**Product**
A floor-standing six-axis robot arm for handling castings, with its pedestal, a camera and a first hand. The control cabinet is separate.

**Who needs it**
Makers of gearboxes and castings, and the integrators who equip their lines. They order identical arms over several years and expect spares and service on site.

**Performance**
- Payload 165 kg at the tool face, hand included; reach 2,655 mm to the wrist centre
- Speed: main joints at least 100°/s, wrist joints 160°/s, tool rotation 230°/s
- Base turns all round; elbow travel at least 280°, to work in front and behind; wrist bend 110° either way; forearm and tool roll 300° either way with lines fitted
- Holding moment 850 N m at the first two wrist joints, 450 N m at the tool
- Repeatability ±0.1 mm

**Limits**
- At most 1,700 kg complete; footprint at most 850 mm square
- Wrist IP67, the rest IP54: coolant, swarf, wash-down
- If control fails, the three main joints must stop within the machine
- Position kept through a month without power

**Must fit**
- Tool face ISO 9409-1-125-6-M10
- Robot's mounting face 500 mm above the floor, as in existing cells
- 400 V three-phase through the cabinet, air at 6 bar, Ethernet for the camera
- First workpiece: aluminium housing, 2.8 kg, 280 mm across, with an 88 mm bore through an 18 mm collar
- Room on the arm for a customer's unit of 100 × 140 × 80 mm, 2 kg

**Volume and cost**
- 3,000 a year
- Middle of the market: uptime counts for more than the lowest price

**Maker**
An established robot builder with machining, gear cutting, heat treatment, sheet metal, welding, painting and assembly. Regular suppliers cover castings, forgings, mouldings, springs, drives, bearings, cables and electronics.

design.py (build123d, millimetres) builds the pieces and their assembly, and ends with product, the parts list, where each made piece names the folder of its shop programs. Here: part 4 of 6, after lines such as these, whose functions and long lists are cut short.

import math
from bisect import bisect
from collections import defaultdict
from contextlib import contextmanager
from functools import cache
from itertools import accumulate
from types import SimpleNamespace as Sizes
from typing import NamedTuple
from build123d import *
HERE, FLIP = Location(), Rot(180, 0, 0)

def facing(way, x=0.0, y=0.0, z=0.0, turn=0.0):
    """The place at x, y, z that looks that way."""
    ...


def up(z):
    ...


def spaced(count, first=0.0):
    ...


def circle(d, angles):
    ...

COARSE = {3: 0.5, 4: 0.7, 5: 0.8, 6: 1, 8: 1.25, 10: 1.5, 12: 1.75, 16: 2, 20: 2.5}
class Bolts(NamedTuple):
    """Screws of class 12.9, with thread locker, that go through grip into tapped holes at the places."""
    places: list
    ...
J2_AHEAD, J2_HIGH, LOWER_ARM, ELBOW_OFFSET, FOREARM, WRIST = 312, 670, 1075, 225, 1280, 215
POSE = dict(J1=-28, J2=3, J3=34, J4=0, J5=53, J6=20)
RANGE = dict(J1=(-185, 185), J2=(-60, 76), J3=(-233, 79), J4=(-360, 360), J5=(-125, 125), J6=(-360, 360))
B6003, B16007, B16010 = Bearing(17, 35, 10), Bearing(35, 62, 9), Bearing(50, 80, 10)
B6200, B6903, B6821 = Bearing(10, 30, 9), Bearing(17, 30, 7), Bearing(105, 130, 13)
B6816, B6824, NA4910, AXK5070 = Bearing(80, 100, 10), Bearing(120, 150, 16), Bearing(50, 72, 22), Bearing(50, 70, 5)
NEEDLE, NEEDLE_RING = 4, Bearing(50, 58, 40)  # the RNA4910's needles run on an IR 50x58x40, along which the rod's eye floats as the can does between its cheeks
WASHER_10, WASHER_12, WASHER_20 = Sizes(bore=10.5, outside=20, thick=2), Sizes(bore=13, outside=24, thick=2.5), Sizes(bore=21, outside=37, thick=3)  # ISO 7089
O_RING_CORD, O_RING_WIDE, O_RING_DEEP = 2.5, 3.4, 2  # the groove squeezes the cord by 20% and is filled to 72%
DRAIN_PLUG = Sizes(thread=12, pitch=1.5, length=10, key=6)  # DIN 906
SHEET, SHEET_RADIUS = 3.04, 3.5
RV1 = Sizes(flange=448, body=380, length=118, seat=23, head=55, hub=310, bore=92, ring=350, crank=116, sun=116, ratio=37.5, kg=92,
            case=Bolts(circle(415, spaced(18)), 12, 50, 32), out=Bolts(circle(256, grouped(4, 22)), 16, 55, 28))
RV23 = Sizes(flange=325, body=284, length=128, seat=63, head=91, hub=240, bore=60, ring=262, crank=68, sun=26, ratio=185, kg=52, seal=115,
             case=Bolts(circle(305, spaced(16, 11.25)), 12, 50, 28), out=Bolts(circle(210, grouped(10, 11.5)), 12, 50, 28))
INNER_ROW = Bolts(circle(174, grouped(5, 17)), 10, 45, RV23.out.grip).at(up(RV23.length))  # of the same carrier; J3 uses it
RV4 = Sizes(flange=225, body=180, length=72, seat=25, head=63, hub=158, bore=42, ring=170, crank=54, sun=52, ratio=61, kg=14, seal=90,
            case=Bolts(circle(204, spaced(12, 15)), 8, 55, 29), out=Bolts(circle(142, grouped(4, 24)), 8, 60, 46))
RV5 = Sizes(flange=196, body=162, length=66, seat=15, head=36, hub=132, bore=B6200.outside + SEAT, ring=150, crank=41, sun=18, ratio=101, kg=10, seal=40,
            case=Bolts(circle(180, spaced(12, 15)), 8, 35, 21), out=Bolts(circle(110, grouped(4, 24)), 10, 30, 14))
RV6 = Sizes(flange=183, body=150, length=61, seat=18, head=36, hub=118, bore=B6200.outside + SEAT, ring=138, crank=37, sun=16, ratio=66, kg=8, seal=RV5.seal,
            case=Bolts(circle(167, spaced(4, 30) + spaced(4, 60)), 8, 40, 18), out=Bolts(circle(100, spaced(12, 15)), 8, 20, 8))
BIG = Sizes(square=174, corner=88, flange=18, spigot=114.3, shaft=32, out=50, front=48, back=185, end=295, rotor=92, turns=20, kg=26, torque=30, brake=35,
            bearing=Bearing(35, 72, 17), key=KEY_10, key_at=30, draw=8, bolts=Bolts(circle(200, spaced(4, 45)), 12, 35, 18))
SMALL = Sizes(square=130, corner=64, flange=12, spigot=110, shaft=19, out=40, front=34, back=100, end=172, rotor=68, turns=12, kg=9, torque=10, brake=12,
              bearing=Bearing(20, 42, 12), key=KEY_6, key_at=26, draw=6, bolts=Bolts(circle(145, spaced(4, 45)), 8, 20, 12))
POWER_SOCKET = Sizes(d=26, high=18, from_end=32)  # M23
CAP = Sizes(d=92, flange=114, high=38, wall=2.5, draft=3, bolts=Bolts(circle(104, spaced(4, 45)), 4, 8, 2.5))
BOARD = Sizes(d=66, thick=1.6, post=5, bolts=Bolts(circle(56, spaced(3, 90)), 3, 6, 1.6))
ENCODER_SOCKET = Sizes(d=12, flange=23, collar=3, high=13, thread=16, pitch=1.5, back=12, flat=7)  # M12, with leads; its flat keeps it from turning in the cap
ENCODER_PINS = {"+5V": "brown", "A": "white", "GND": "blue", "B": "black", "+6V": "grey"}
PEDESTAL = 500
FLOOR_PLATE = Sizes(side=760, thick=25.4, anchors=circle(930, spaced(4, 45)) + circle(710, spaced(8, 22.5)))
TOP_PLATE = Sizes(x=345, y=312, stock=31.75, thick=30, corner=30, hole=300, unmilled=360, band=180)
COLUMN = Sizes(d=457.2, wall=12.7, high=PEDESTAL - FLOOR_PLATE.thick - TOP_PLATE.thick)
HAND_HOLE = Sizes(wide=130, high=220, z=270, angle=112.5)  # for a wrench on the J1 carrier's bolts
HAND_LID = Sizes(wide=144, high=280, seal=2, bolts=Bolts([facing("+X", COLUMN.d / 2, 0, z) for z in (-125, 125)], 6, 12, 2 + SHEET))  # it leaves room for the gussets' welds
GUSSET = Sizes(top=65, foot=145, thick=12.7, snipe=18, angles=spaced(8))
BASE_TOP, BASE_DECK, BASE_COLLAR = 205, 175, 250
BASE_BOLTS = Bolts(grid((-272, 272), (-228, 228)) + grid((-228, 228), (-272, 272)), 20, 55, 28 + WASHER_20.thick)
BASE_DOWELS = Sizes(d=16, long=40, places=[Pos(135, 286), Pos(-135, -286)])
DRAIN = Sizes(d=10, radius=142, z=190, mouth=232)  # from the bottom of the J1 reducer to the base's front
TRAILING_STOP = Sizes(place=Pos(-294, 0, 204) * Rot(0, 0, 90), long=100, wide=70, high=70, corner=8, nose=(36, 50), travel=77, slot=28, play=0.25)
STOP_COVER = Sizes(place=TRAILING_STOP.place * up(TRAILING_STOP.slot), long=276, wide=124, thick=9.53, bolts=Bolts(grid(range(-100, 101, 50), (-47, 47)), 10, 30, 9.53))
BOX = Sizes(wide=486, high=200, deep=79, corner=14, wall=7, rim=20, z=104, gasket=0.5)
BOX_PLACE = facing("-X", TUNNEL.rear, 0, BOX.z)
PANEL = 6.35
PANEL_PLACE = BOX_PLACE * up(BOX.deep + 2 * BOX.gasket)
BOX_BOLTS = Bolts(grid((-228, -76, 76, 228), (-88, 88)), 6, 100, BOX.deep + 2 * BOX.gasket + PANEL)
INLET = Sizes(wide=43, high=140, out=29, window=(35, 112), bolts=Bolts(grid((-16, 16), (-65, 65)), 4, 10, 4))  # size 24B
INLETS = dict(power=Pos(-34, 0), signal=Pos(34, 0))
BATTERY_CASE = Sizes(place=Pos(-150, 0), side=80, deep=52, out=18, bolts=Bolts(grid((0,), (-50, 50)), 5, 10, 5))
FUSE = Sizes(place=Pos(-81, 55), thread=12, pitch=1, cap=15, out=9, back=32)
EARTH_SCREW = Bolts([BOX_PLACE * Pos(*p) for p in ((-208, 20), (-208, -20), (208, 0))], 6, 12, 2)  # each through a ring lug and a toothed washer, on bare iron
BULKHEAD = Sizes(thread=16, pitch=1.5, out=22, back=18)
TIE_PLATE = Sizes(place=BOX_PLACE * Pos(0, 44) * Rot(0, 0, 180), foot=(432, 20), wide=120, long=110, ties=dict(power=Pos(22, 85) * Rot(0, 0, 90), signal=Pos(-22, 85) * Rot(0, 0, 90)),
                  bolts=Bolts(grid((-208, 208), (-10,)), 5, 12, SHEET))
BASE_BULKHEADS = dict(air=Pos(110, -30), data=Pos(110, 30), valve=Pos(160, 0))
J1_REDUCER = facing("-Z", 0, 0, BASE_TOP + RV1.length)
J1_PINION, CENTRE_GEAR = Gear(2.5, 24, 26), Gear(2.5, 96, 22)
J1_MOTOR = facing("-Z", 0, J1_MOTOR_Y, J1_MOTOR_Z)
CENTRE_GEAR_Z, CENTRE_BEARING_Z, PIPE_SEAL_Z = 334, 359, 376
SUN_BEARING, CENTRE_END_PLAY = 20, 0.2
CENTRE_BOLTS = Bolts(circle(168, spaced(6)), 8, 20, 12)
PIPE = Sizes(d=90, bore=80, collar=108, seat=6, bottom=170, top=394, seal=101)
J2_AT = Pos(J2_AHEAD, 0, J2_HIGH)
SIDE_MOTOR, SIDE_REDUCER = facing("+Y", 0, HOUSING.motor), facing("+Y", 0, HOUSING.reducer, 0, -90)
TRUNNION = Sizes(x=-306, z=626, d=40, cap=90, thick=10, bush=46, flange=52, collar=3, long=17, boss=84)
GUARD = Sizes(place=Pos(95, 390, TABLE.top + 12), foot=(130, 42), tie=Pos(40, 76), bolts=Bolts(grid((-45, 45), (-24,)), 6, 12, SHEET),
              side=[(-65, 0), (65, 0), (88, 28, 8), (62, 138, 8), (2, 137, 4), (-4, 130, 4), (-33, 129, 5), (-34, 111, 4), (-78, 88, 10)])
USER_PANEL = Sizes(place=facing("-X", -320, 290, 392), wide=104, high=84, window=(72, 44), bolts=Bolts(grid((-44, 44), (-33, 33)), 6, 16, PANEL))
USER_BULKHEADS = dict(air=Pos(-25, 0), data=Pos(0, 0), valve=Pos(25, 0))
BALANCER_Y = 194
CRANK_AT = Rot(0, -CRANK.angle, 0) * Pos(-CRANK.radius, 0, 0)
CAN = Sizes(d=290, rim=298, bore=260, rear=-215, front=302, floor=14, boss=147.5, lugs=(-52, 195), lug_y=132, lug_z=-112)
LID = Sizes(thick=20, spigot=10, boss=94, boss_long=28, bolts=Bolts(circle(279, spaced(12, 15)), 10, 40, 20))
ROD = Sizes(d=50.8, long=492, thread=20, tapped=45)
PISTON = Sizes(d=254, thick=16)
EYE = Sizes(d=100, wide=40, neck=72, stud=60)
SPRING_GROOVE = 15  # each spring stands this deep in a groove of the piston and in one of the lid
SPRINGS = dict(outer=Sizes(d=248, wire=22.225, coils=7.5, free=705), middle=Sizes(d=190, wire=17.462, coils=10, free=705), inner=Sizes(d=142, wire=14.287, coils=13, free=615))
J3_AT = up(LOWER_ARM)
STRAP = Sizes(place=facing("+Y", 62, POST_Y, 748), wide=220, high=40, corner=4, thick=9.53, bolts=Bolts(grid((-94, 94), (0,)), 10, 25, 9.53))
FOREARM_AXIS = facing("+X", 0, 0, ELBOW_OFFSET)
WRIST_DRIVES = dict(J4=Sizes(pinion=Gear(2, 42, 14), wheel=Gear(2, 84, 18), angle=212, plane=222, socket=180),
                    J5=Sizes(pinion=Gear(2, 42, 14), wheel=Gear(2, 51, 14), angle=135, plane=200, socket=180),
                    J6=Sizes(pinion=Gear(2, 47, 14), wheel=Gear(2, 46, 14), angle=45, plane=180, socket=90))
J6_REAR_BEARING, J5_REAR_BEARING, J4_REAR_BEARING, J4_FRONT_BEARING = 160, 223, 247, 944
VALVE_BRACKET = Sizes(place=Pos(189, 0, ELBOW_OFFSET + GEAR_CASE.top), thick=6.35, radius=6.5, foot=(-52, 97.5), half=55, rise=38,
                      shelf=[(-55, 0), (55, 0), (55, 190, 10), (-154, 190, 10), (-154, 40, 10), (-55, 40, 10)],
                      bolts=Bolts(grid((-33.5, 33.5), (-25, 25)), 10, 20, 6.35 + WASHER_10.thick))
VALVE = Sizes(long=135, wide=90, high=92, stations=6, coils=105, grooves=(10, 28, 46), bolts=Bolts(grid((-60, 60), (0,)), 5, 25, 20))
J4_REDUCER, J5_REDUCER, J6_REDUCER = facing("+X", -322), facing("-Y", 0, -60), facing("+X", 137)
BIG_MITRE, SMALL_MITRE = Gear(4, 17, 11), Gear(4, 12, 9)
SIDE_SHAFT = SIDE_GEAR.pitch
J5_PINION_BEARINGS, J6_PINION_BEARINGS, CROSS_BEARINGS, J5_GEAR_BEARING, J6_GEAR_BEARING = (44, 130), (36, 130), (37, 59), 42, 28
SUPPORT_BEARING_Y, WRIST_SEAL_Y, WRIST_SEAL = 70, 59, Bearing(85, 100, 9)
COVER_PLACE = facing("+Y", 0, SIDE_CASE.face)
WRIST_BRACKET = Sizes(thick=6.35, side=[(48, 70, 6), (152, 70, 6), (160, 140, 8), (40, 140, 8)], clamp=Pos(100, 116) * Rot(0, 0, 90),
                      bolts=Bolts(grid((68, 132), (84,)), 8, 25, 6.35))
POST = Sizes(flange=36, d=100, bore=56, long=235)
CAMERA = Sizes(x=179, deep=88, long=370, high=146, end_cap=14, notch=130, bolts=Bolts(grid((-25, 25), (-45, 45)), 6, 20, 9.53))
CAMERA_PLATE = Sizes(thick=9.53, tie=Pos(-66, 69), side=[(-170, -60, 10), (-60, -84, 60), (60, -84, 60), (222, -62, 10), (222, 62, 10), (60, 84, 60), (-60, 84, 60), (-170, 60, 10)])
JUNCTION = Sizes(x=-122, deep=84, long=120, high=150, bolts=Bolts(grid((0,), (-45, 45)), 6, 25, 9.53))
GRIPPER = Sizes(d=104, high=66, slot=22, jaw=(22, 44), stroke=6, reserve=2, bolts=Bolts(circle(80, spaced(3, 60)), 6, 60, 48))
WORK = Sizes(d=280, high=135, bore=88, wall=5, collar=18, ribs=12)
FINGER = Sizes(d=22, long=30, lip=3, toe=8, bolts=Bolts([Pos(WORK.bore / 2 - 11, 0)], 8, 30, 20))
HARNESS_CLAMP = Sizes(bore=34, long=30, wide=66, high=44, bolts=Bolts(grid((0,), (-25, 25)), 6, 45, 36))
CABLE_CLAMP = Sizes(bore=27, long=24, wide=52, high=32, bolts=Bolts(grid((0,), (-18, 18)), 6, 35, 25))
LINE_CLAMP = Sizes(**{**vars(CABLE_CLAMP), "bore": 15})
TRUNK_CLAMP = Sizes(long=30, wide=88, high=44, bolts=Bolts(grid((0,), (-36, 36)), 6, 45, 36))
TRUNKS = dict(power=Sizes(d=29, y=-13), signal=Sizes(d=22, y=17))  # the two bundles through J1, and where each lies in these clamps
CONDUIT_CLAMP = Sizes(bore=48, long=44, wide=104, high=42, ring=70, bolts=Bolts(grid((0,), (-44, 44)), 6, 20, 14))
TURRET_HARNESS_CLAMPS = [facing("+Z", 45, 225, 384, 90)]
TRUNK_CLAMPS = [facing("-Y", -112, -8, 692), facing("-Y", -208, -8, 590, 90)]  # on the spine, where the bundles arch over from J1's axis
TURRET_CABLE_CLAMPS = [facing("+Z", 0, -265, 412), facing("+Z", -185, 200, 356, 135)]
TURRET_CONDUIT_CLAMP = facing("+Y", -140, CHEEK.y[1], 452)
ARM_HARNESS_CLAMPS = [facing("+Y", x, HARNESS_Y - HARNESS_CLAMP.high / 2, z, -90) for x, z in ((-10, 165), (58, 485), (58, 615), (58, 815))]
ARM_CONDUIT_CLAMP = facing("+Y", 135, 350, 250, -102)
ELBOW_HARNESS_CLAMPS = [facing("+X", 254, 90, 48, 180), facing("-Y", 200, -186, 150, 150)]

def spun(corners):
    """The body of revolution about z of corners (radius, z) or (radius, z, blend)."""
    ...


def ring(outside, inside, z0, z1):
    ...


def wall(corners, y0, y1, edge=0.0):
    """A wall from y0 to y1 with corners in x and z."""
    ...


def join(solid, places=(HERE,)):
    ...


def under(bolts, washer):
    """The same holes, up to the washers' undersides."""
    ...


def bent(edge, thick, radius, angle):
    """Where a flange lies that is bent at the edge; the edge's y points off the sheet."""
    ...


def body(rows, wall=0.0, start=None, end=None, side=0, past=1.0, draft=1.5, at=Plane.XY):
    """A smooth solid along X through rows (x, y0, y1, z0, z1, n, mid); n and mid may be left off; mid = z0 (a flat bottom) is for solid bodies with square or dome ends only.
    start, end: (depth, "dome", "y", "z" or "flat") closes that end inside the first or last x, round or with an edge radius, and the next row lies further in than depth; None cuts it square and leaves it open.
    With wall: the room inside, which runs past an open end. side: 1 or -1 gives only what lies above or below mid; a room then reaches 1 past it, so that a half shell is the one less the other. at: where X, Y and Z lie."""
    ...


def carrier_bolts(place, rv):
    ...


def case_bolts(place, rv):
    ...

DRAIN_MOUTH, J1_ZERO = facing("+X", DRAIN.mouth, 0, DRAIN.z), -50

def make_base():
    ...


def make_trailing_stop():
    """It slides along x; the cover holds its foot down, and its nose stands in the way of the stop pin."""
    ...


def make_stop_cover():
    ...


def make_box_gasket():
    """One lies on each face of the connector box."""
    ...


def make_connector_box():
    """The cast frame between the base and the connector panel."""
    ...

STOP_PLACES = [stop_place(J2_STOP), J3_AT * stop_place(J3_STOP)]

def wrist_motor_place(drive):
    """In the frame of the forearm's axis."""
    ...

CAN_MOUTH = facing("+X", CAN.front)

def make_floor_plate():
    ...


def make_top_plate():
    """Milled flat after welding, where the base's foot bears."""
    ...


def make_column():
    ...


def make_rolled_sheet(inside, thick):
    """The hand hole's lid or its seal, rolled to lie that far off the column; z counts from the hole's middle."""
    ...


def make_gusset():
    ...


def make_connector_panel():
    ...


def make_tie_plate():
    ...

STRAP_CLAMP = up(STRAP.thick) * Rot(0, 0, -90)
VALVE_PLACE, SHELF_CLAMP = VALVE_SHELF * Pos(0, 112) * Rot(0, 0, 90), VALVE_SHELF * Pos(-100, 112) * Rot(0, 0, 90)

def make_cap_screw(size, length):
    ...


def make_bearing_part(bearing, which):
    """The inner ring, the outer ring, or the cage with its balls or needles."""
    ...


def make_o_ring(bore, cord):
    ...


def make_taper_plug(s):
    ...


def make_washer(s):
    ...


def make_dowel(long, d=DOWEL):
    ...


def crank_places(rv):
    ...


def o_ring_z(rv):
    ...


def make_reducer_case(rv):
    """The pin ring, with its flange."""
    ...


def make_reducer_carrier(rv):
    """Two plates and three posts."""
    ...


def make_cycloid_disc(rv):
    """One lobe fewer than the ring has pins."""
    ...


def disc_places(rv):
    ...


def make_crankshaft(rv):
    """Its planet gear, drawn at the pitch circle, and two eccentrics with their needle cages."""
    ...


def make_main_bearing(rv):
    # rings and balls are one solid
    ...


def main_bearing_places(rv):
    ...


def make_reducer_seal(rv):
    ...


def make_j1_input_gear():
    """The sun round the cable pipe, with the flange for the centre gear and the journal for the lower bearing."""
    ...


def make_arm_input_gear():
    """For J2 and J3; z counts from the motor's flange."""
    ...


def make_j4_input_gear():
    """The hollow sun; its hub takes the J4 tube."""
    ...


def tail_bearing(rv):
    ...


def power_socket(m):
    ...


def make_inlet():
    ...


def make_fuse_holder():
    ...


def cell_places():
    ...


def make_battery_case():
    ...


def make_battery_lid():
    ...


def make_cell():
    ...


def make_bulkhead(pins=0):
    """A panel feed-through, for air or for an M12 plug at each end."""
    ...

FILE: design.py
def make_workpiece():
    """The ribbed aluminium housing that the hand lifts."""
    r, w, bore = WORK.d / 2, WORK.wall, WORK.bore / 2
    with BuildPart() as part:
        add(spun([(bore, 0), (bore + 14, 0), (bore + 16, 10), (r - 40, 18, 10), (r - 16, 44, 14), (r - 12, WORK.high - 14), (r, WORK.high - 14), (r, WORK.high),
                  (r - 12 - w, WORK.high), (r - 16 - w, 46, 10), (r - 42, 18 + w, 8), (bore + 14, WORK.collar), (bore, WORK.collar)]))
        join(ring(WORK.d - 18, WORK.d - 36, 62, 68))
        join(wall([(bore + 10, 2), (r - 36, 6), (r - 8, 42), (r - 3, WORK.high - 10), (r - 15, WORK.high - 10), (r - 19, 45), (r - 41, 20), (bore + 10, 14)], -2.5, 2.5), circle(0, spaced(WORK.ribs)))
        join(ring(20, 9, 84, WORK.high - 4), circle(WORK.d - 16, spaced(WORK.ribs, 15)))
    return part.part


# ================================================================ where everything stands
class Mount(NamedTuple):
    """A frame on a body; the tag tells like parts of different joints apart."""
    body: str
    frame: Location
    tag: str = ""

    def at(self, place, body=None, tag=None):
        return Mount(body or self.body, self.frame * place, tag or self.tag)

    def each(self, places):
        return [self.at(p) for p in places]

    def point(self, x=0.0, y=0.0, z=0.0):
        return [round(v, 3) for v in (self.frame * Pos(x, y, z)).position]

    def way(self, x=0.0, y=0.0, z=0.0):
        return [round(v, 6) for v in ((self.frame * Pos(x, y, z)).position - self.frame.position).normalized()]


def everywhere(mounts, places):
    return [m.at(p) for m in mounts for p in places]


def meshed(mount, gear, other, other_gear):
    """The mount, turned so that a gap of its gear meets a tooth of the other."""
    def contact(a, b):
        p = (a.frame.inverse() * b.frame * up(-1)).position
        return math.degrees(math.atan2(p.Y, p.X)), Vector(a.way(-p.Y, p.X))
    (here, tangent), (there, other_tangent) = contact(mount, other), contact(other, mount)
    return mount.at(Rot(0, 0, here + (180 - round(tangent.dot(other_tangent)) * there * other_gear.teeth) / gear.teeth))


floor = Mount("base", HERE)
hand_hole = floor.at(up(FLOOR_PLATE.thick + HAND_HOLE.z) * Rot(0, 0, HAND_HOLE.angle))
base = floor.at(up(PEDESTAL) * Rot(0, 0, 180))
trailing_stop = base.at(TRAILING_STOP.place, "trailing stop")
turret = base.at(Rot(0, 0, POSE["J1"]), "turret")
arm = turret.at(J2_AT * Rot(0, POSE["J2"], 0), "lower arm")
elbow = arm.at(J3_AT * Rot(0, POSE["J3"], 0), "elbow")
forearm = elbow.at(FOREARM_AXIS)
wrist = elbow.at(Pos(FOREARM, 0, ELBOW_OFFSET) * Rot(POSE["J4"], 0, 0), "wrist")
nose = wrist.at(Rot(0, POSE["J5"], 0), "J6 housing")
hand = nose.at(facing("+X", WRIST, turn=POSE["J6"]), "hand")
gripper = hand.at(up(POST.long))
jaws = [gripper.at(up(GRIPPER.high) * p, f"jaw {k}", f"jaw {k}") for k, p in enumerate(circle(0, spaced(3)), 1)]
fingers = everywhere(jaws, [up(4)])
work = fingers[0].at(up(FINGER.long - FINGER.toe - WORK.collar), "work")


def crank_pin(j2):
    """Slope and distance from the trunnions to the rod's pin."""
    p = (J2_AT * Rot(0, j2, 0) * CRANK_AT).position
    return math.degrees(math.atan2(p.Z - TRUNNION.z, p.X - TRUNNION.x)), math.hypot(p.Z - TRUNNION.z, p.X - TRUNNION.x)


SLOPE, REACH = crank_pin(POSE["J2"])
PISTON_X = REACH - EYE.neck - ROD.long
SPRING_FITTED = round(CAN.front - LID.spigot + SPRING_GROOVE - PISTON_X, 2)
can = turret.at(Pos(TRUNNION.x, BALANCER_Y, TRUNNION.z) * Rot(0, -SLOPE, 0), "balancer")
lid = can.at(CAN_MOUTH)
piston = can.at(facing("+X", PISTON_X), "balancer rod")
eye = can.at(facing("+Y", REACH), "balancer rod")
PISTON_BOLT = Bolts([FLIP], ROD.thread, 55, PISTON.thick)


def make_spring(which):
    # the room that the coils take up
    s = SPRINGS[which]
    with BuildPart() as part:
        add(ring(s.d, s.d - 2 * s.wire, 0, SPRING_FITTED))
    return part.part


def by_axis(**mounts):
    return {axis: m.at(HERE, tag=axis) for axis, m in mounts.items()}


cases = by_axis(J1=turret.at(J1_REDUCER), J2=turret.at(J2_AT * SIDE_REDUCER), J3=elbow.at(SIDE_REDUCER),
                J4=elbow.at(Pos(FOREARM, 0, ELBOW_OFFSET) * J4_REDUCER), J5=wrist.at(J5_REDUCER), J6=nose.at(J6_REDUCER))
carriers = by_axis(J1=base.at(J1_REDUCER), J2=arm.at(SIDE_REDUCER), J3=arm.at(J3_AT * SIDE_REDUCER),
                   J4=wrist.at(J4_REDUCER), J5=nose.at(J5_REDUCER), J6=hand.at(up(J6_REDUCER.position.X - WRIST)))
motors = by_axis(J1=turret.at(J1_MOTOR), J2=turret.at(J2_AT * SIDE_MOTOR * Rot(0, 0, 90)), J3=elbow.at(SIDE_MOTOR),
                 **{axis: forearm.at(wrist_motor_place(d) * Rot(0, 0, d.socket)) for axis, d in WRIST_DRIVES.items()})

# the gear trains, each wheel turned into mesh with the one before
centre = turret.at(up(CENTRE_GEAR_Z), "centre gear", "J1")
cross = nose.at(facing("-Y"), "cross shaft", "cross")
side = nose.at(facing("-Y", SIDE_SHAFT), "side shaft", "side")
j5_input = wrist.at(facing("+Y"), "J5 input", "J5")
j6_input = meshed(nose.at(facing("-X", SIDE_SHAFT), "J6 input", "J6"), SMALL_MITRE, side, SMALL_MITRE)
j5_pinion = meshed(wrist.at(facing("+X"), "J5 shaft", "neck"), BIG_MITRE, j5_input, BIG_MITRE)
j6_pinion = meshed(wrist.at(facing("+X"), "J6 shaft", "neck"), SMALL_MITRE, cross, SMALL_MITRE)
shafts = dict(J4=forearm.at(HERE, "J4 shaft", "tube"), J5=j5_pinion.at(up(-FOREARM), tag="tube"), J6=j6_pinion.at(up(-FOREARM), tag="tube"))
rotors = {axis: m.at(HERE, axis + " rotor") for axis, m in motors.items()}
rotors["J1"] = meshed(rotors["J1"], J1_PINION, centre, CENTRE_GEAR)
rotors.update({axis: meshed(rotors[axis], d.pinion, shafts[axis], d.wheel) for axis, d in WRIST_DRIVES.items()})
j5_sun, j6_sun = j5_input.at(FLIP * up(-J5_REDUCER.position.Y)), j6_input.at(FLIP * up(J6_REDUCER.position.X - SIDE_SHAFT))

MOTOR = dict(J1=BIG, J2=BIG, J3=BIG, J4=SMALL, J5=SMALL, J6=SMALL)
big, small, big_rotors, small_rotors = ([table[a] for a in MOTOR if MOTOR[a] is size] for table in (motors, rotors) for size in (BIG, SMALL))
motor_ends = [motors[a].at(up(-m.end) * FLIP) for a, m in MOTOR.items()]
rotor_tails = [rotors[a].at(up(-m.end) * FLIP) for a, m in MOTOR.items()]
boards = everywhere(motor_ends, [up(BOARD.post)])
arm_cases, arm_carriers = ([table["J2"], table["J3"]] for table in (cases, carriers))


# each bearing: its inner ring's mount, the body of its outer ring, and the copies that the two rings sit on and in
BEARINGS = {
    B6824: [(centre.at(up(CENTRE_BEARING_Z - CENTRE_GEAR_Z)), "turret", "Centre gear-1", "Turret-1")],
    B6821: [(cases["J1"].at(up(SUN_BEARING), "centre gear"), "base", "J1 input gear-1", "J1 carrier-1")],
    NA4910: [(eye.at(up(-NA4910.width / 2), "lower arm"), "balancer rod", "Rod pin-1", "Rod eye-1")],
    B6816: [(shafts["J4"].at(up(J4_REAR_BEARING)), "elbow", "J4 wheel-1", "Forearm-1"),
            (shafts["J4"].at(up(J4_FRONT_BEARING + B6816.width) * FLIP), "elbow", "J4 input gear-1", "Forearm-1"),
            (wrist.at(facing("+Y", 0, SUPPORT_BEARING_Y)), "J6 housing", "Wrist body-1", "J6 housing-1")],
    B16010: [(shafts["J5"].at(up(J5_REAR_BEARING)), "J4 shaft", "J5 wheel-1", "J4 wheel-1"),
             *[(j5_pinion.at(FLIP * up(z)), "wrist", "J5 bevel pinion-1", "Wrist body-1") for z in J5_PINION_BEARINGS],
             (j5_input.at(FLIP * up(J5_GEAR_BEARING)), "wrist", "J5 bevel gear-1", "Wrist body-1")],
    B16007: [(shafts["J6"].at(up(J6_REAR_BEARING)), "elbow", "J6 wheel-1", "Elbow housing-1"),
             *[(cross.at(FLIP * up(z)), "wrist", "Cross bevel-1", "Wrist body-1") for z in CROSS_BEARINGS],
             *[(side.at(FLIP * up(z)), "J6 housing", "Cross bevel-2", "J6 housing-1") for z in CROSS_BEARINGS],
             (j6_input.at(FLIP * up(J6_GEAR_BEARING)), "J6 housing", "J6 bevel gear-1", "J6 housing-1")],
    B6003: [(j6_pinion.at(FLIP * up(J6_PINION_BEARINGS[0])), "J5 shaft", "J6 bevel pinion-1", "J5 bevel pinion-1")],
    B6903: [(j6_pinion.at(FLIP * up(J6_PINION_BEARINGS[1])), "J5 shaft", "J6 bevel pinion-1", "J5 bevel pinion-1")],
    B6200: [(j5_sun.at(up(tail_bearing(RV5))), "J6 housing", "J5 input gear-1", "J5 carrier-1"), (j6_sun.at(up(tail_bearing(RV6))), "hand", "J6 input gear-1", "J6 carrier-1")]}
BEARING_PARTS = ("inner ring", "cage", "outer ring")
BEARING_NAMES = {B6824: "6824", B6821: "6821", NA4910: "NA4910", B6816: "6816", B16010: "16010", B16007: "16007", B6003: "6003", B6903: "6903", B6200: "6200"}


def shimmed(bearing, *numbers):
    """The places of the shims between those bearings and their bevel gears."""
    return [BEARINGS[bearing][number - 1][0] for number in numbers]


def behind(bearing, number):
    """The place of the circlip behind that bearing."""
    mount, housing, *_ = BEARINGS[bearing][number - 1]
    return mount.at(up(bearing.width), housing)


panel = base.at(PANEL_PLACE * up(PANEL))
user_panel = turret.at(USER_PANEL.place * up(PANEL))
battery = panel.at(BATTERY_CASE.place)
strap, valve_bracket = arm.at(STRAP.place), elbow.at(VALVE_BRACKET.place)
valve = valve_bracket.at(VALVE_PLACE)
wrist_bracket = nose.at(COVER_PLACE)
camera, junction = (hand.at(Pos(s.x, 0, POST.flange + CAMERA_PLATE.thick)) for s in (CAMERA, JUNCTION))
stop_posts = arm.each(STOP_PLACES)
harness_clamps = turret.each(TURRET_HARNESS_CLAMPS) + arm.each(ARM_HARNESS_CLAMPS) + elbow.each(ELBOW_HARNESS_CLAMPS)
cable_clamps, trunk_clamps = turret.each(TURRET_CABLE_CLAMPS), turret.each(TRUNK_CLAMPS)
conduit_clamps = [turret.at(TURRET_CONDUIT_CLAMP), arm.at(ARM_CONDUIT_CLAMP), strap.at(STRAP_CLAMP), valve_bracket.at(SHELF_CLAMP),
                  wrist_bracket.at(WRIST_BRACKET.clamp * up(WRIST_BRACKET.thick))]

COPIES, SHAPES, SCREWS, O_RINGS = defaultdict(list), {}, {}, {}


def put(name, piece, *mounts):
    """Copies of a piece; their mounts are kept for the bodies and the order."""
    COPIES[name] += mounts
    SHAPES[name] = piece
    return [m.frame * piece for m in mounts]


def screws(name, bolts, *mounts):
    SCREWS[name] = {"bought": f"ISO4762 M{bolts.size}x{bolts.length}", "finish": "blackened steel"}
    return put(name, make_cap_screw(bolts.size, bolts.length), *everywhere(mounts, bolts.heads))


def o_rings(name, bore, mounts, z=0.0, cord=O_RING_CORD):
    O_RINGS[name] = {"bought": f"ORING {int(bore)}x{cord}", "material": "rubber NBR"}
    return put(name, make_o_ring(int(bore), cord), *everywhere(mounts, [up(z)]))


def case_rings(name, rv, *mounts):
    return o_rings(name, rv.body - 2 * O_RING_DEEP, mounts, o_ring_z(rv))


def carrier_rings(name, rv, *mounts):
    return o_rings(name, rv.seal, mounts, rv.length + O_RING_DEEP / 2)


def bearing_parts(bearing, which):
    mounts = [m.at(HERE, housing) if which == "outer ring" else m for m, housing, *_ in BEARINGS[bearing]]
    return put(f"{BEARING_NAMES[bearing]} {which}", make_bearing_part(bearing, which), *mounts)


def named(*names, tag=None):
    """The copies of these pieces; a name with a number is that copy."""
    return [f"{piece}-{k}" for name in names for piece, mounts in COPIES.items() for k, m in enumerate(mounts, 1)
            if name == f"{piece}-{k}" or name == piece and tag in (None, m.tag)]


def mount_of(copy):
    piece, _, number = copy.rpartition("-")
    return COPIES[piece][int(number) - 1]


def together(names, travel, tag=None, way=None):
    """One step: the copies come against the first one's z, or along it if travel is negative."""
    copies = named(*names, tag=tag)
    return [{"put": copies, "from": way or mount_of(copies[0]).way(z=travel), "travel": abs(travel)}]


def fit(*names, travel=110, tag=None):
    """Steps, one piece after the other; copies that come the same way share a step."""
    found = []
    for name in names:
        ways = defaultdict(list)
        for copy in named(name, tag=tag):
            ways[tuple(round(v, 3) for v in mount_of(copy).way(z=1))].append(copy)
        found += [step for copies in ways.values() for step in together(copies, travel)]
    return found


def singly(name, travel):
    """A step for each screw, where there is little room over the heads."""
    return fit(*named(name), travel=travel)


def group(name, inner, mount, travel):
    """Built aside, then put in along the mount's z."""
    return [{"group": name, "steps": inner}, {"put": ["@" + name], "from": mount.way(z=travel), "travel": abs(travel)}]


def bearing_step(bearing, number, travel=160):
    return together([f"{BEARING_NAMES[bearing]} {which}-{number}" for which in BEARING_PARTS], travel)


REDUCER_PARTS = ("reducer case", "carrier", "cycloid disc", "crankshaft", "main bearing", "reducer seal", "input gear")
REDUCER = dict(J1=("J1", RV1), J2=("Arm", RV23), J3=("Arm", RV23), J4=("J4", RV4), J5=("J5", RV5), J6=("J6", RV6))
MOTOR_PARTS = ("front shield", "stator", "winding", "rotor", "motor bearing", "shaft seal", "brake", "rear shield")


def reducer_part(axis, part):
    return named(f"{REDUCER[axis][0]} {part}", tag=axis)[0]


def motor_size(axis):
    return "Large" if MOTOR[axis] is BIG else "Small"


def motor_part(axis, part):
    return named(f"{motor_size(axis)} {part}", tag=axis)[0]


def reducer_parts(prefix):
    """The hollow J1 reducer comes with its sun's bearing."""
    return [f"{prefix} {part}" for part in REDUCER_PARTS] + [f"{BEARING_NAMES[B6821]} {part}" for part in BEARING_PARTS if prefix == "J1"]


def reducer_steps(axis):
    prefix = REDUCER[axis][0]
    return together(reducer_parts(prefix), -200, axis) + fit(f"{prefix} O-ring", travel=-110, tag=axis)


def motor_steps(axis, *pinion):
    """The motor gets its encoder, key and pinion on the bench; it stands on its shaft's end while the magnet's holder is pressed in."""
    size = motor_size(axis)
    end = next(m for m in motor_ends if m.tag == axis)
    inner = (together([f"{size} {part}" for part in MOTOR_PARTS], 400, axis) + fit("Magnet holder", "Encoder magnet", tag=axis)
             + fit("Encoder board", "Board screw", "Cap O-ring", tag=axis)
             + group(axis + " cap", fit("Encoder cap", "Socket O-ring", "Encoder socket", "Socket nut", tag=axis), end, 60)
             + fit("Cap screw", size + " motor O-ring", size + " motor key", *pinion, tag=axis))
    return group(axis + " motor", inner, motors[axis], -125) + fit(size + " motor bolt", travel=40, tag=axis)


def cross_steps(number, tag):
    """A cross bevel with its two bearings."""
    inner = fit(f"Cross bevel-{number}", f"Shim 35-{number}") + bearing_step(B16007, 2 * number) + fit(f"Cross spacer-{number}", travel=-110) + bearing_step(B16007, 2 * number + 1)
    return group(tag + " bevel", inner + fit("Side gear key", tag=tag), mount_of(f"Cross bevel-{number}"), -110) + fit("Circlip 62", tag=tag)


def hinge(name, on, mount, way=(0, 0, 1), **more):
    if name in RANGE:
        more["range"] = [end - POSE[name] for end in RANGE[name]]
    return {"name": name, "type": "hinge", "on": on, "moves": mount.body, "at": mount.point(), "axis": mount.way(*way), **more}


def made(folder, material, finish):
    return {"folder": folder, "material": material, "finish": finish}


def bought(name, finish, grams, material="steel", **more):
    return {"bought": name, "finish": finish, "material": material, "grams": round(grams, 1), **more}

def thread(place, size, deep, male=False, pitch=None):
    return {"male": male, "d": size, "pitch": pitch or COARSE[size], "from": list(place.position), "to": list((place * up(-deep)).position)}


def threads(*sets):
    return [thread(p, b.size, b.tapped) for b in sets for p in b.places]


def unit(name, kg, parts, finishes):
    """The parts of a bought unit, which share its mass by their volumes and densities."""
    stuff = [{"copper": ("copper", 8.9), "black rubber": ("rubber NBR", 1.3)}.get(finish, ("steel", 7.85)) for finish in finishes]
    share = {p: SHAPES[p].volume * density for p, (_, density) in zip(parts, stuff)}
    whole = sum(share[p] * len(COPIES[p]) for p in parts) / len(COPIES[parts[0]])
    return {p: bought(name, finish, 1000 * kg * share[p] / whole, material) for p, finish, (material, _) in zip(parts, finishes, stuff)}


def bearing_pieces(bearing, grams):
    name = BEARING_NAMES[bearing]
    order = f"needle bearing R{name}-2RS with inner ring IR {'x'.join(map(str, NEEDLE_RING))}" if bearing is NA4910 else f"ball bearing {name}{'-2RS' * (bearing is B6816)} C3"
    return unit(order, grams / 1000, [f"{name} {part}" for part in BEARING_PARTS], ["chrome"] * 3)


def reducer_pieces(prefix, rv, rated):
    name = f"cycloidal reducer {rv.flange} mm, ratio {rv.ratio}, {rated} N m"
    finishes = ("black paint", "steel", "steel", "steel", "chrome", "black rubber", "steel", *["chrome"] * len(BEARING_PARTS))
    pieces = unit(name, rv.kg, reducer_parts(prefix), finishes)
    pieces[prefix + " carrier"]["threads"] = threads(rv.out.at(up(rv.length)), *[INNER_ROW] * (rv is RV23))
    if rv is RV1:
        pieces["J1 input gear"]["threads"] = threads(CENTRE_BOLTS.at(up(J1_REDUCER.position.Z - CENTRE_GEAR_Z) * FLIP))
    return pieces


def motor_pieces(size, m):
    name = f"AC servo motor {m.square} mm, 400 V, {m.torque} N m, 4000 rpm, with 90 V brake of {m.brake} N m"
    finishes = ("black paint", "black paint", "copper", "steel", "chrome", "black rubber", "zinc steel", "black paint")
    pieces = unit(name, m.kg, [f"{size} {part}" for part in MOTOR_PARTS], finishes)
    end = up(-m.end) * FLIP
    pieces[size + " rotor"]["threads"] = [thread(up(m.out), m.draw, 2.5 * m.draw)]
    pieces[size + " rear shield"]["threads"] = threads(CAP.bolts.at(end), BOARD.bolts.at(end * up(BOARD.post)))
    return pieces


# ================================================================ wiring
# The controller stands in a cabinet of its own; its cables end at the base's two inlets.
#   400 V, three phases from the servo amplifier: 18 A to each of J1 to J3, 6 A to each of J4 to J6, in the motor cables; the cabinet has their breaker
#   earth: a core to each motor's frame, and a wire to the base
#   90 V from the brake outputs: 0.4 A to each brake, in the motor cables; the stop circuit cuts both, and the brakes close
#   5 V from the servo card: 0.1 A to each encoder, in the screened encoder cables, whose twisted pairs are A with B (RS-485), 5 V with 0 V, and 6 V with a spare
#   screens: each is clamped in its plug's shell, and its drain wire has a pin. On the turret the motor cables' are joined to a copper braid, with a drain wire, round the loose
#   cores in J1. In the base the braid and the encoders' screens each have an earth screw of their own, and go on to the controller by their inlet
#   6 V from four D cells in the base, through a 0.5 A fuse: keeps the encoders' turn counts
#   24 V from the controller's outputs, 1 A, to the valves; Ethernet with 48 V, 0.5 A, to the camera; air at 6 bar
MOTOR_CORES, BRAKE_CORE = {"U": "brown", "V": "black", "PE": "green-yellow", "BRAKE+": "red", "BRAKE-": "blue", "W": "grey"}, 0.5
MOTOR_CABLES = dict(Large=(6, 13.9, 18), Small=(1.5, 11.8, 6))  # mm2, diameter, amps
ENCODER_CABLE, ETHERNET = {"kind": "3x2x0.25 screened twisted pair torsion robot cable", "d": 5.2}, {"kind": "black screened Cat6 robot cable", "d": 6.5, "amps": 0.5}
SUPPLY_HOSE, GRIPPER_HOSE = {"kind": "black PU hose 8x5", "d": 8}, {"kind": "black PU hose 6x4", "d": 6}
VALVE_CORES = {"+24V": "brown", "VALVES+": "white", "0V": "blue", "C/Q": "black", "VALVES-": "grey"}  # IO-Link, port class B
VALVE_CABLE = {"kind": "5x0.34 screened robot cable", "d": 5.5, "cores": [[net, str(pin), str(pin), colour, 0.5] for pin, (net, colour) in enumerate(VALVE_CORES.items(), 1)]}
PORTS = {"grip": -1, "release": 1}  # the gripper's two air lines, and the side on which each lies
SPLICES = {"+6V": "battery splice", "GND": "ground splice"}  # each joins the six encoders' cores to the cells
WRAP, CONDUIT, SCREEN = "grey sleeve", "conduit 36", "tinned copper braid"
# for each motor, in its link's frame: the way the cable leaves the angled plug, its length, and where it is led; first the motor's, then the encoder's
MOTOR_LEADS = dict(
    J1=[((0, 0, -1), 290, [(150, -215, 540)]), ((1, -1, 0), 510, [(150, -270, 560), (130, -260, 720)])],
    J2=[((-1, 0, 0), 245, [(200, -245, 500)]), ((-1, 0, -1), 340, [(200, -310, 530)])],
    J3=[((0, -1, 0), 490, [(70, -250, 200), (40, -325, 150), (80, -365, 70), (130, -335, 10)]), ((0, 0, 1), 320, [(50, -280, 180)])],
    J4=[((1, 0, 0), 140, []), ((0, -1, 0), 395, [(20, -270, 205), (-90, -230, 175)])],
    J5=[((1, 0, -1), 180, []), ((0, -1, 0), 405, [(30, -245, 250), (-85, -200, 285)])],
    J6=[((0, -1, 0), 455, [(70, -215, 290), (20, -110, 395)]), ((0, -1, 1), 560, [(50, -235, 300), (-50, -140, 390), (-95, -40, 375)])])


def plug(copy, by, mount, z=0.0, **more):
    return {"on": copy, "by": by, "at": mount.point(z=z), "out": mount.way(z=1), **more}


def bulkhead(line, number, inside, **more):
    copy, by = f"{line.title()} bulkhead-{number}", dict(air="fitting", data="M12 8", valve="M12 5")[line]
    return plug(copy, by, mount_of(copy).at(FLIP if inside else HERE), BULKHEAD.back if inside else BULKHEAD.out, **more)


def clamp(copy, high, y=0.0):
    return {"by": copy, "at": mount_of(copy).point(y=y, z=high), "along": mount_of(copy).way(x=1)}


def clamps(piece, high):
    return {f"clamp {k}": clamp(copy, high) for k, copy in enumerate(named(piece), 1)}


def tie(copy, mount):
    return {"tie": copy, "at": mount.point(), "along": mount.way(x=1)}


def sheet_tie(copy, angle, place, bundle):
    """A tie on the flange of a sheet piece."""
    return tie(copy, mount_of(copy).at(bent(HERE, SHEET, SHEET_RADIUS, angle) * place * up(SHEET + bundle / 2)))


def led(mount, *points):
    return [mount.point(*p) for p in points]


def breakout(mount, at, along):
    return {"at": mount.point(*at), "along": mount.way(*along)}


def lines(start, ends):
    """Air, Ethernet and the valves' cable."""
    return [{**kind, "from": f"{start} {line}", "to": end} for kind, line, end in zip((SUPPLY_HOSE, ETHERNET, VALVE_CABLE), BASE_BULKHEADS, ends)]


def motor_leads():
    """Each motor's two plugs, their runs from the fork on its link, their cables, and the cables' cores from the inlets to where the jackets begin."""
    ends, runs, cables, wires = {}, [], [], []
    for k, axis in enumerate(MOTOR):
        mm2, d, amps = MOTOR_CABLES[motor_size(axis)]
        frame = turret if motors[axis].body == turret.body else elbow
        motor, encoder, socket = axis + " motor", axis + " encoder", named("Encoder socket", tag=axis)[0]
        ends[motor] = plug(motor_part(axis, "rear shield"), "M23 8", motors[axis].at(power_socket(MOTOR[axis])), POWER_SOCKET.high, mm2=mm2)
        ends[encoder] = plug(socket, "M12 8", mount_of(socket), ENCODER_SOCKET.high)
        for end, (leaves, length, way) in zip((motor, encoder), MOTOR_LEADS[axis]):
            ends[end].update(exit=frame.way(*leaves), keyed="by length and label")
            runs.append([frame.body + " fork", length, *led(frame, *way), end])
        power, signal = [], []
        for pin, (net, colour) in enumerate(MOTOR_CORES.items(), 1):
            contact, size, load = 6 * k + pin, BRAKE_CORE if "BRAKE" in net else mm2, amps if len(net) == 1 else 0.4
            power.append([f"{axis} {net}", str(contact), str(pin), f"{colour} {size} mm2", load])
            wires.append([f"{axis} {net}", f"power.{contact}", f"motor jackets.{contact}", f"{size} mm2 flex 600 V {colour}", load])
        for pin, (net, colour) in enumerate(ENCODER_PINS.items(), 1):
            contact, name = 5 * k + pin, net if len(net) > 1 else f"{axis} {net}"
            signal.append([name, str(contact), str(pin), colour, 0.1])
            wires.append([name, SPLICES[net] + ".1" if net in SPLICES else f"signal.{contact}", f"encoder jackets.{contact}", f"0.25 mm2 {colour}", 0.1])
        power.append(["MOTOR SCREEN", "screen", str(len(power) + 1), "bare 1.5 mm2", 0])
        signal.append(["SCREEN", "screen", str(len(signal) + 1), "bare", 0])
        cables += [{"kind": f"4x{mm2}+2x{BRAKE_CORE} screened torsion robot cable", "d": d, "from": "motor jackets", "to": motor, "cores": power},
                   {**ENCODER_CABLE, "from": "encoder jackets", "to": encoder, "cores": signal}]
    return ends, runs, cables, wires


def robot_harness():
    """Two bundles twist along 550 mm of J1's axis: the loose power cores in their braid, and the screened signal cables with the air line.
    Behind the spine's clamps all cables are screened, and part: to the turret's motors, to the user panel, and up the arm."""
    ends, runs, cables, wires = motor_leads()
    ends["motor jackets"] = {"by": "strip", "body": turret.body, **breakout(turret, (-192, -32, 505), (-1, 0, 1.6))}
    ends["encoder jackets"] = {"by": "strip", **breakout(base, (-362, 26, 100), (-1, 0.25, 0.15))}
    ends["battery splice"] = {"by": "splice", **breakout(base, (-392, -30, 58), (0, 1, 0.2))}
    ends["ground splice"] = {"by": "splice", **breakout(base, (-408, -40, 142), (0, 1, 0))}
    for k, (inlet, place) in enumerate(INLETS.items(), 1):
        ends[inlet] = plug("Connector panel-1", "heavy-duty", panel.at(place * FLIP), PANEL + 4, drawn=f"Inlet-{k}", amps=40, mm2=6, fitted_in_place=True, keyed="by coding pins")
    ends["cells"] = plug("Battery case-1", "solder", battery.at(facing("+X", BATTERY_CASE.side / 2, 0, 12 - BATTERY_CASE.deep)), pitch=6, row=battery.way(y=1))
    ends["fuse"] = plug("Fuse holder-1", "solder", panel.at(FUSE.place * FLIP), FUSE.back, pitch=5, row=panel.way(x=1))
    for end, screw, place in zip(("earth", "power screen", "signal screen"), named("Earth screw"), EARTH_SCREW.places):
        ends[end] = {"on": screw, "by": f"ring M{EARTH_SCREW.size}", "at": base.at(place).point(), "out": base.way(y=-place.position.Y), "row": panel.way(z=1)}
    ends.update({f"{where} {line}": bulkhead(line, k, True) for k, where in enumerate(("base", "turret"), 1) for line in BASE_BULKHEADS})
    holds = {**{f"{name} tie": sheet_tie("Tie plate-1", -90, TIE_PLATE.ties[name], s.d) for name, s in TRUNKS.items()},
             **{f"{name} clamp {k}": clamp(copy, TRUNK_CLAMP.high / 2, s.y) for name, s in TRUNKS.items() for k, copy in enumerate(named("Trunk clamp"), 1)},
             "guard": sheet_tie("Harness guard-1", 90, GUARD.tie, HARNESS_CLAMP.bore),
             **clamps("Harness clamp", HARNESS_CLAMP.high / 2),
             "cable clamp": clamp("Cable clamp-1", CABLE_CLAMP.high / 2), "line clamp": clamp("Line clamp-1", LINE_CLAMP.high / 2),
             "turret fork": breakout(turret, (85, -265, 442), (1, 0, 0.5)),
             "elbow fork": breakout(elbow, (145, -214, 180), (-1, -0.2, 0.5))}
    runs += [{"cover": SCREEN, "via": ["power", 215, *led(base, (-375, -85, 118)), "power tie"]}, ["signal", 90, "encoder jackets", 100, "signal tie"],
             ["cells", 90, "ground splice", 115, "encoder jackets"], ["fuse", 80, "battery splice", 95, "encoder jackets"],
             ["earth", 240, "power tie"], ["power screen", 245, "power tie"], ["signal screen", 195, "encoder jackets"],
             *[[f"base {line}", length, "signal tie"] for line, length in zip(BASE_BULKHEADS, (235, 190, 225))],
             {"cover": SCREEN,
              "via": ["power tie", 955, *led(base, (-140, -22, 48), (-50, -18, 60), (-8, -14, 140), (-12, -6, PIPE.top - 20)), *led(turret, (-10, -26, 500), (-10, -30, 595), (-38, -30, 655)), "power clamp 1",
                      140, "power clamp 2", 90, "motor jackets"]},
             {"cover": "sleeve",
              "via": ["signal tie", 1025, *led(base, (-140, 22, 42), (-40, 18, 50), (10, 16, 140), (18, 8, PIPE.top - 20)), *led(turret, (22, -18, 500), (22, -30, 605), (-16, -30, 684)), "signal clamp 1",
                      190, "signal clamp 2", 96, "motor jackets"]},
             {"cover": "ties", "via": ["motor jackets", 390, *led(turret, (-135, -60, 460), (-122, -130, 445), (-115, -210, 435), (-70, -262, 428)), "cable clamp", 88, "turret fork"]},
             {"cover": "braid", "via": ["motor jackets", 390, *led(turret, (-125, -28, 445), (-92, 20, 420), (-92, 75, 416), (-118, 128, 400)), "line clamp"]},
             *[["line clamp", length, f"turret {line}"] for line, length in zip(BASE_BULKHEADS, (185, 162, 178))],
             {"cover": WRAP,
              "via": ["motor jackets", 400, *led(turret, (-128, -28, 470), (-90, 20, 458), (-55, 82, 440), (18, 135, 418)), "clamp 1", 210, "guard",
                      495, *led(turret, (183, 375, 458), (235, 370, 485), (275, 365, 540), (303, 360, 625)), "clamp 2", 332, "clamp 3", 131, "clamp 4", 201, "clamp 5",
                      700, *led(arm, (60, 352, 950), (112, 356, 1025), (200, 345, 1047), (305, 305, 1052), (345, 225, 1035)), "clamp 6",
                      375, *led(elbow, (280, -80, 55), (262, -185, 110)), "clamp 7", 63, "elbow fork"]}]
    wires += [["CELLS+", "cells.1", "fuse.1", "AWG22 red", 0.01], ["+6V", "fuse.2", "battery splice.1", "AWG22 red", 0.01],
              ["GND", "cells.2", "ground splice.1", "AWG22 black", 0.01], ["GND", "signal.3", "ground splice.1", "AWG22 black", 0.6],
              ["PE", "power.37", "earth.1", "6 mm2 flex green-yellow"],
              ["MOTOR SCREEN", "motor jackets.screen", "power screen.1", "2.5 mm2 flex green"], ["MOTOR SCREEN", "power screen.1", "power.38", "2.5 mm2 flex green"],
              ["SCREEN", "encoder jackets.screen", "signal screen.1", "0.75 mm2 flex green"], ["SCREEN", "encoder jackets.screen", "signal.31", "0.75 mm2 flex green"]]
    return {"name": "Robot", "after": "Box gasket-2", "ends": ends, "holds": holds, "runs": runs, "wires": wires, "cables": cables + lines("base", [f"turret {line}" for line in BASE_BULKHEADS])}


def dress_pack():
    """The black conduit from the turret to the valves and the hand."""
    box_side = junction.at(facing("-Y", 0, -JUNCTION.long / 2, 115))
    ends = {**{f"turret {line}": bulkhead(line, 2, False, exit=turret.way(0, 1, rise)) for line, rise in zip(BASE_BULKHEADS, (1.6, 1, 0.4))},
            "valve air": plug("Valve block-1", "fitting", valve.at(facing("+X", VALVE.long / 2, 0, 11))),
            "valve plug": plug("Valve coils-1", "M12 5", valve.at(facing("+X", VALVE.coils / 2, 20, VALVE.high - 14))),
            **{f"valve {port}": plug("Valve block-1", "fitting", valve.at(facing("-X", -VALVE.long / 2, 14 * s, 11))) for port, s in PORTS.items()},
            **{f"hand {port}": plug("Junction box-1", "fitting", box_side.at(Pos(-18, 10 * s))) for port, s in PORTS.items()},
            "hand data": plug("Junction box-1", "M12 8", box_side.at(Pos(18, 0)))}
    holds = {**clamps("Conduit clamp", CONDUIT_CLAMP.high),
             "plate": tie("Camera plate-1", hand.at(CAMERA_PLATE.tie * Rot(0, 0, 10) * Pos(0, 21, POST.flange + CAMERA_PLATE.thick / 2)))}
    runs = [*[[f"turret {line}", length, *led(turret, (-345, 405, 450), (-270, 432, 452)), "clamp 1"] for line, length in zip(BASE_BULKHEADS, (370, 350, 325))],
            {"cover": CONDUIT,
             "via": ["clamp 1", 1170, *led(arm, (-289, 432, -250), (-71, 425, -322), (112, 410, -294), (196, 400, -131), (160, 395, 107)), "clamp 2",
                     510, *led(arm, (85, 420, 500)), "clamp 3",
                     1310, *led(arm, (51, 425, 944), (118, 415, 1099), (220, 350, 1230)), *led(elbow, (130, 200, 440), (260, 110, 480)), "clamp 4"]},
            # the loop stands well off the forearm, so that it can wind round it once either way
            {"cover": CONDUIT,
             "via": ["clamp 4", 1935, *led(elbow, (480, 130, 465), (515, 260, 315), (485, 420, 125), (435, 560, -40), (400, 660, -165), (425, 700, -235),
                                          (525, 640, -240), (700, 510, -180), (915, 340, -70), (1125, 195, 25)), "clamp 5"]},
            ["clamp 4", 245, *led(elbow, (500, 98, 472), (545, 50, 460)), "valve air"], ["clamp 4", 245, *led(elbow, (515, 98, 488), (560, 60, 505)), "valve plug"],
            # the hand's loop has the length of a whole turn of J6 either way
            {"cover": "spiral", "via": ["clamp 5", 970, *led(nose, (110, 165, 20), (160, 110, 140), (200, 60, 300), (225, 170, 370), (240, 230, 270), (250, 110, 180), (255, 0, 125)), "plate"]},
            *[["plate", length, *led(hand, (-150, 85, 45), (-205, 20, 55), (-210, -80, 85), (-180, -160, 135)), end] for end, length in (("hand grip", 485), ("hand release", 480), ("hand data", 520))],
            *[[f"valve {port}", 230 - 25 * s, *led(elbow, (305, 14 * s + 15, 455), (315, 65, 470)), "clamp 4"] for port, s in PORTS.items()]]
    return {"name": "Dress pack", "after": "Conduit clamp-5", "ends": ends, "holds": holds, "runs": runs,
            "cables": lines("turret", ("valve air", "hand data", "valve plug")) + [{**GRIPPER_HOSE, "from": f"valve {port}", "to": f"hand {port}"} for port in PORTS]}


def hand_leads():
    box_side = junction.at(facing("-Y", 0, -JUNCTION.long / 2, 40))
    air = {port: {"box": plug("Junction box-1", "fitting", junction.at(Pos(0, 22 * s)), JUNCTION.high),
                  "gripper": plug("Gripper-1", "fitting", gripper.at(Rot(0, 0, -10 * s) * facing("-X", -GRIPPER.d / 2, 0, 25)))} for port, s in PORTS.items()}
    data = {"box": plug("Junction box-1", "M12 8", box_side), "camera": plug("Camera-1", "M12 8", camera.at(facing("-X", -CAMERA.deep / 2, -160, 100)))}
    return [*[{"name": f"Hose to {port}", "ends": ends, "runs": [["box", 112, "gripper"]], "cables": [{**GRIPPER_HOSE, "from": "box", "to": "gripper"}]} for port, ends in air.items()],
            {"name": "Camera lead", "ends": data, "runs": [["box", 420, *led(hand, (-120, -180, 95), (-105, -205, 165), (-45, -185, 205), (25, -160, 155)), "camera"]], "cables": [{**ETHERNET, "from": "box", "to": "camera"}]}]


def encoder_leads(axis):
    """The socket's leads lie in a turn under the cap, so that they can be plugged in before it shuts."""
    board, socket = named("Encoder board", "Encoder socket", tag=axis)
    ends = {"board": {"board": board, "ref": "J1"}, "socket": plug(socket, "lead", mount_of(socket).at(FLIP), ENCODER_SOCKET.back, pitch=1.4, row=mount_of(socket).way(x=1))}
    wires = [[net, f"socket.{pin}", f"board.{pin}", f"AWG26 {colour}", 0.1] for pin, (net, colour) in enumerate({**ENCODER_PINS, "SCREEN": "green"}.items(), 1)]
    return {"name": axis + " encoder", "after": named("Board screw", tag=axis)[0], "ends": ends, "wires": wires,
            "runs": [["board", 95, *led(mount_of(board), (-24, -6, 22), (-24, 14, 18), (-8, 20, 11), (0, 8, 9)), "socket"]]}


def harnesses():
    return [robot_harness(), dress_pack(), *hand_leads(), *map(encoder_leads, MOTOR)]


if __name__ == "__main__":
    assembly = Compound(children=[
        *put("Floor plate", make_floor_plate(), floor),  # Floor plate
        *put("Column", make_column(), floor.at(up(FLOOR_PLATE.thick) * Rot(0, 0, HAND_HOLE.angle))),  # Column
        *put("Column lid seal", make_rolled_sheet(0, HAND_LID.seal), hand_hole),  # Column lid seal
        *put("Column lid", make_rolled_sheet(HAND_LID.seal, SHEET), hand_hole),  # Column lid
        *screws("Column lid screw", HAND_LID.bolts, hand_hole),  # Column lid screw
        *put("Gusset", make_gusset(), *floor.each([p * facing("-Y", 0, GUSSET.thick / 2, FLOOR_PLATE.thick) for p in circle(COLUMN.d, GUSSET.angles)])),  # Gusset
        *put("Top plate", make_top_plate(), base.at(up(-TOP_PLATE.thick))),  # Top plate
        *put("Base", make_base(), base),  # Base
        *put("Base dowel", make_dowel(BASE_DOWELS.long, BASE_DOWELS.d), *base.each([p * up(-BASE_DOWELS.long / 2) for p in BASE_DOWELS.places])),  # Base dowel
        *put("Trailing stop", make_trailing_stop(), trailing_stop),  # Trailing stop
        *put("Stop cover", make_stop_cover(), base.at(STOP_COVER.place)),  # Stop cover
        *screws("Stop cover bolt", STOP_COVER.bolts, base.at(STOP_COVER.place)),  # Stop cover bolt
        *put("Drain plug", make_taper_plug(DRAIN_PLUG), base.at(DRAIN_MOUTH * up(-1))),  # Drain plug
        *o_rings("Drain O-ring", DRAIN.d + 2, [base.at(Pos(DRAIN.radius, 0))], BASE_TOP - O_RING_DEEP / 2),  # Drain O-ring
        *put("Base washer", make_washer(WASHER_20), *base.each(under(BASE_BOLTS, WASHER_20).heads)),  # Base washer
        *screws("Base bolt", BASE_BOLTS, base),  # Base bolt
        *put("Tie plate", make_tie_plate(), base.at(TIE_PLATE.place)),  # Tie plate
        *screws("Tie plate screw", TIE_PLATE.bolts, base.at(TIE_PLATE.place)),  # Tie plate screw
        *screws("Earth screw", EARTH_SCREW, base),  # Earth screw
        *put("Box gasket", make_box_gasket(), *base.each([BOX_PLACE, BOX_PLACE * up(BOX.gasket + BOX.deep)])),  # Box gasket
        *put("Connector box", make_connector_box(), base.at(BOX_PLACE * up(BOX.gasket))),  # Connector box
        *put("Connector panel", make_connector_panel(), base.at(PANEL_PLACE)),  # Connector panel
        *screws("Box screw", BOX_BOLTS, base.at(BOX_PLACE)),  # Box screw
        *put("Inlet", make_inlet(), *panel.each(INLETS.values())),  # Inlet
        *screws("Inlet screw", INLET.bolts, *panel.each(INLETS.values())),  # Inlet screw
        *put("Battery case", make_battery_case(), battery),  # Battery case
        *put("Battery lid", make_battery_lid(), battery),  # Battery lid
        *put("Cell", make_cell(), *battery.each(cell_places())),  # Cell
        *screws("Battery case screw", BATTERY_CASE.bolts, battery),  # Battery case screw
        *put("Fuse holder", make_fuse_holder(), panel.at(FUSE.place)),  # Fuse holder
        *put("Air bulkhead", make_bulkhead(), panel.at(BASE_BULKHEADS["air"]), user_panel.at(USER_BULKHEADS["air"])),  # Air bulkhead
        *put("Data bulkhead", make_bulkhead(8), panel.at(BASE_BULKHEADS["data"]), user_panel.at(USER_BULKHEADS["data"])),  # Data bulkhead
        *put("Valve bulkhead", make_bulkhead(5), panel.at(BASE_BULKHEADS["valve"]), user_panel.at(USER_BULKHEADS["valve"])),  # Valve bulkhead

        *put("J1 reducer case", make_reducer_case(RV1), cases["J1"]),  # J1 reducer case
        *put("J1 carrier", make_reducer_carrier(RV1), carriers["J1"]),  # J1 carrier
        *put("J1 cycloid disc", make_cycloid_disc(RV1), *carriers["J1"].each(disc_places(RV1))),  # J1 cycloid disc
        *put("J1 crankshaft", make_crankshaft(RV1), *carriers["J1"].each(crank_places(RV1))),  # J1 crankshaft
        *put("J1 main bearing", make_main_bearing(RV1), *carriers["J1"].each(main_bearing_places(RV1))),  # J1 main bearing
        *put("J1 reducer seal", make_reducer_seal(RV1), cases["J1"]),  # J1 reducer seal
        *case_rings("J1 O-ring", RV1, cases["J1"]),  # J1 O-ring
        *put("J1 input gear", make_j1_input_gear(), cases["J1"].at(HERE, "centre gear")),  # J1 input gear
        *screws("J1 case bolt", case_bolts(HERE, RV1), cases["J1"]),  # J1 case bolt
        *screws("J1 carrier bolt", carrier_bolts(HERE, RV1), carriers["J1"]),  # J1 carrier bolt
        *put("Arm reducer case", make_reducer_case(RV23), *arm_cases),  # Arm reducer case
        *put("Arm carrier", make_reducer_carrier(RV23), *arm_carriers),  # Arm carrier
        *put("Arm cycloid disc", make_cycloid_disc(RV23), *everywhere(arm_carriers, disc_places(RV23))),  # Arm cycloid disc
        *put("Arm crankshaft", make_crankshaft(RV23), *everywhere(arm_carriers, crank_places(RV23))),  # Arm crankshaft
        *put("Arm main bearing", make_main_bearing(RV23), *everywhere(arm_carriers, main_bearing_places(RV23))),  # Arm main bearing
        *put("Arm reducer seal", make_reducer_seal(RV23), *arm_cases),  # Arm reducer seal
        *case_rings("Arm O-ring", RV23, *arm_cases),  # Arm O-ring
        *carrier_rings("Arm carrier O-ring", RV23, *arm_carriers),  # Arm carrier O-ring
        *put("Arm input gear", make_arm_input_gear(), rotors["J2"], rotors["J3"]),  # Arm input gear
        *screws("Arm case bolt", case_bolts(HERE, RV23), *arm_cases),  # Arm case bolt
        *screws("Arm carrier bolt", carrier_bolts(HERE, RV23), *arm_carriers),  # Arm carrier bolt
        *screws("J3 inner bolt", INNER_ROW, carriers["J3"]),  # J3 inner bolt
        *put("J4 reducer case", make_reducer_case(RV4), cases["J4"]),  # J4 reducer case
        *put("J4 carrier", make_reducer_carrier(RV4), carriers["J4"]),  # J4 carrier
        *put("J4 cycloid disc", make_cycloid_disc(RV4), *carriers["J4"].each(disc_places(RV4))),  # J4 cycloid disc
        *put("J4 crankshaft", make_crankshaft(RV4), *carriers["J4"].each(crank_places(RV4))),  # J4 crankshaft
        *put("J4 main bearing", make_main_bearing(RV4), *carriers["J4"].each(main_bearing_places(RV4))),  # J4 main bearing
        *put("J4 reducer seal", make_reducer_seal(RV4), cases["J4"]),  # J4 reducer seal
        *case_rings("J4 O-ring", RV4, cases["J4"]),  # J4 O-ring
        *carrier_rings("J4 carrier O-ring", RV4, carriers["J4"]),  # J4 carrier O-ring
        *put("J4 input gear", make_j4_input_gear(), cases["J4"].at(HERE, "J4 shaft")),  # J4 input gear
        *screws("J4 case bolt", case_bolts(HERE, RV4), cases["J4"]),  # J4 case bolt
        *screws("J4 carrier bolt", carrier_bolts(HERE, RV4), carriers["J4"]),  # J4 carrier bolt
        *put("J5 reducer case", make_reducer_case(RV5), cases["J5"]),  # J5 reducer case
        *put("J5 carrier", make_reducer_carrier(RV5), carriers["J5"]),  # J5 carrier
        *put("J5 cycloid disc", make_cycloid_disc(RV5), *carriers["J5"].each(disc_places(RV5))),  # J5 cycloid disc
        *put("J5 crankshaft", make_crankshaft(RV5), *carriers["J5"].each(crank_places(RV5))),  # J5 crankshaft
        *put("J5 main bearing", make_main_bearing(RV5), *carriers["J5"].each(main_bearing_places(RV5))),  # J5 main bearing
        *put("J5 reducer seal", make_reducer_seal(RV5), cases["J5"]),  # J5 reducer seal
        *case_rings("J5 O-ring", RV5, cases["J5"]),  # J5 O-ring
        *carrier_rings("J5 carrier O-ring", RV5, carriers["J5"]),  # J5 carrier O-ring
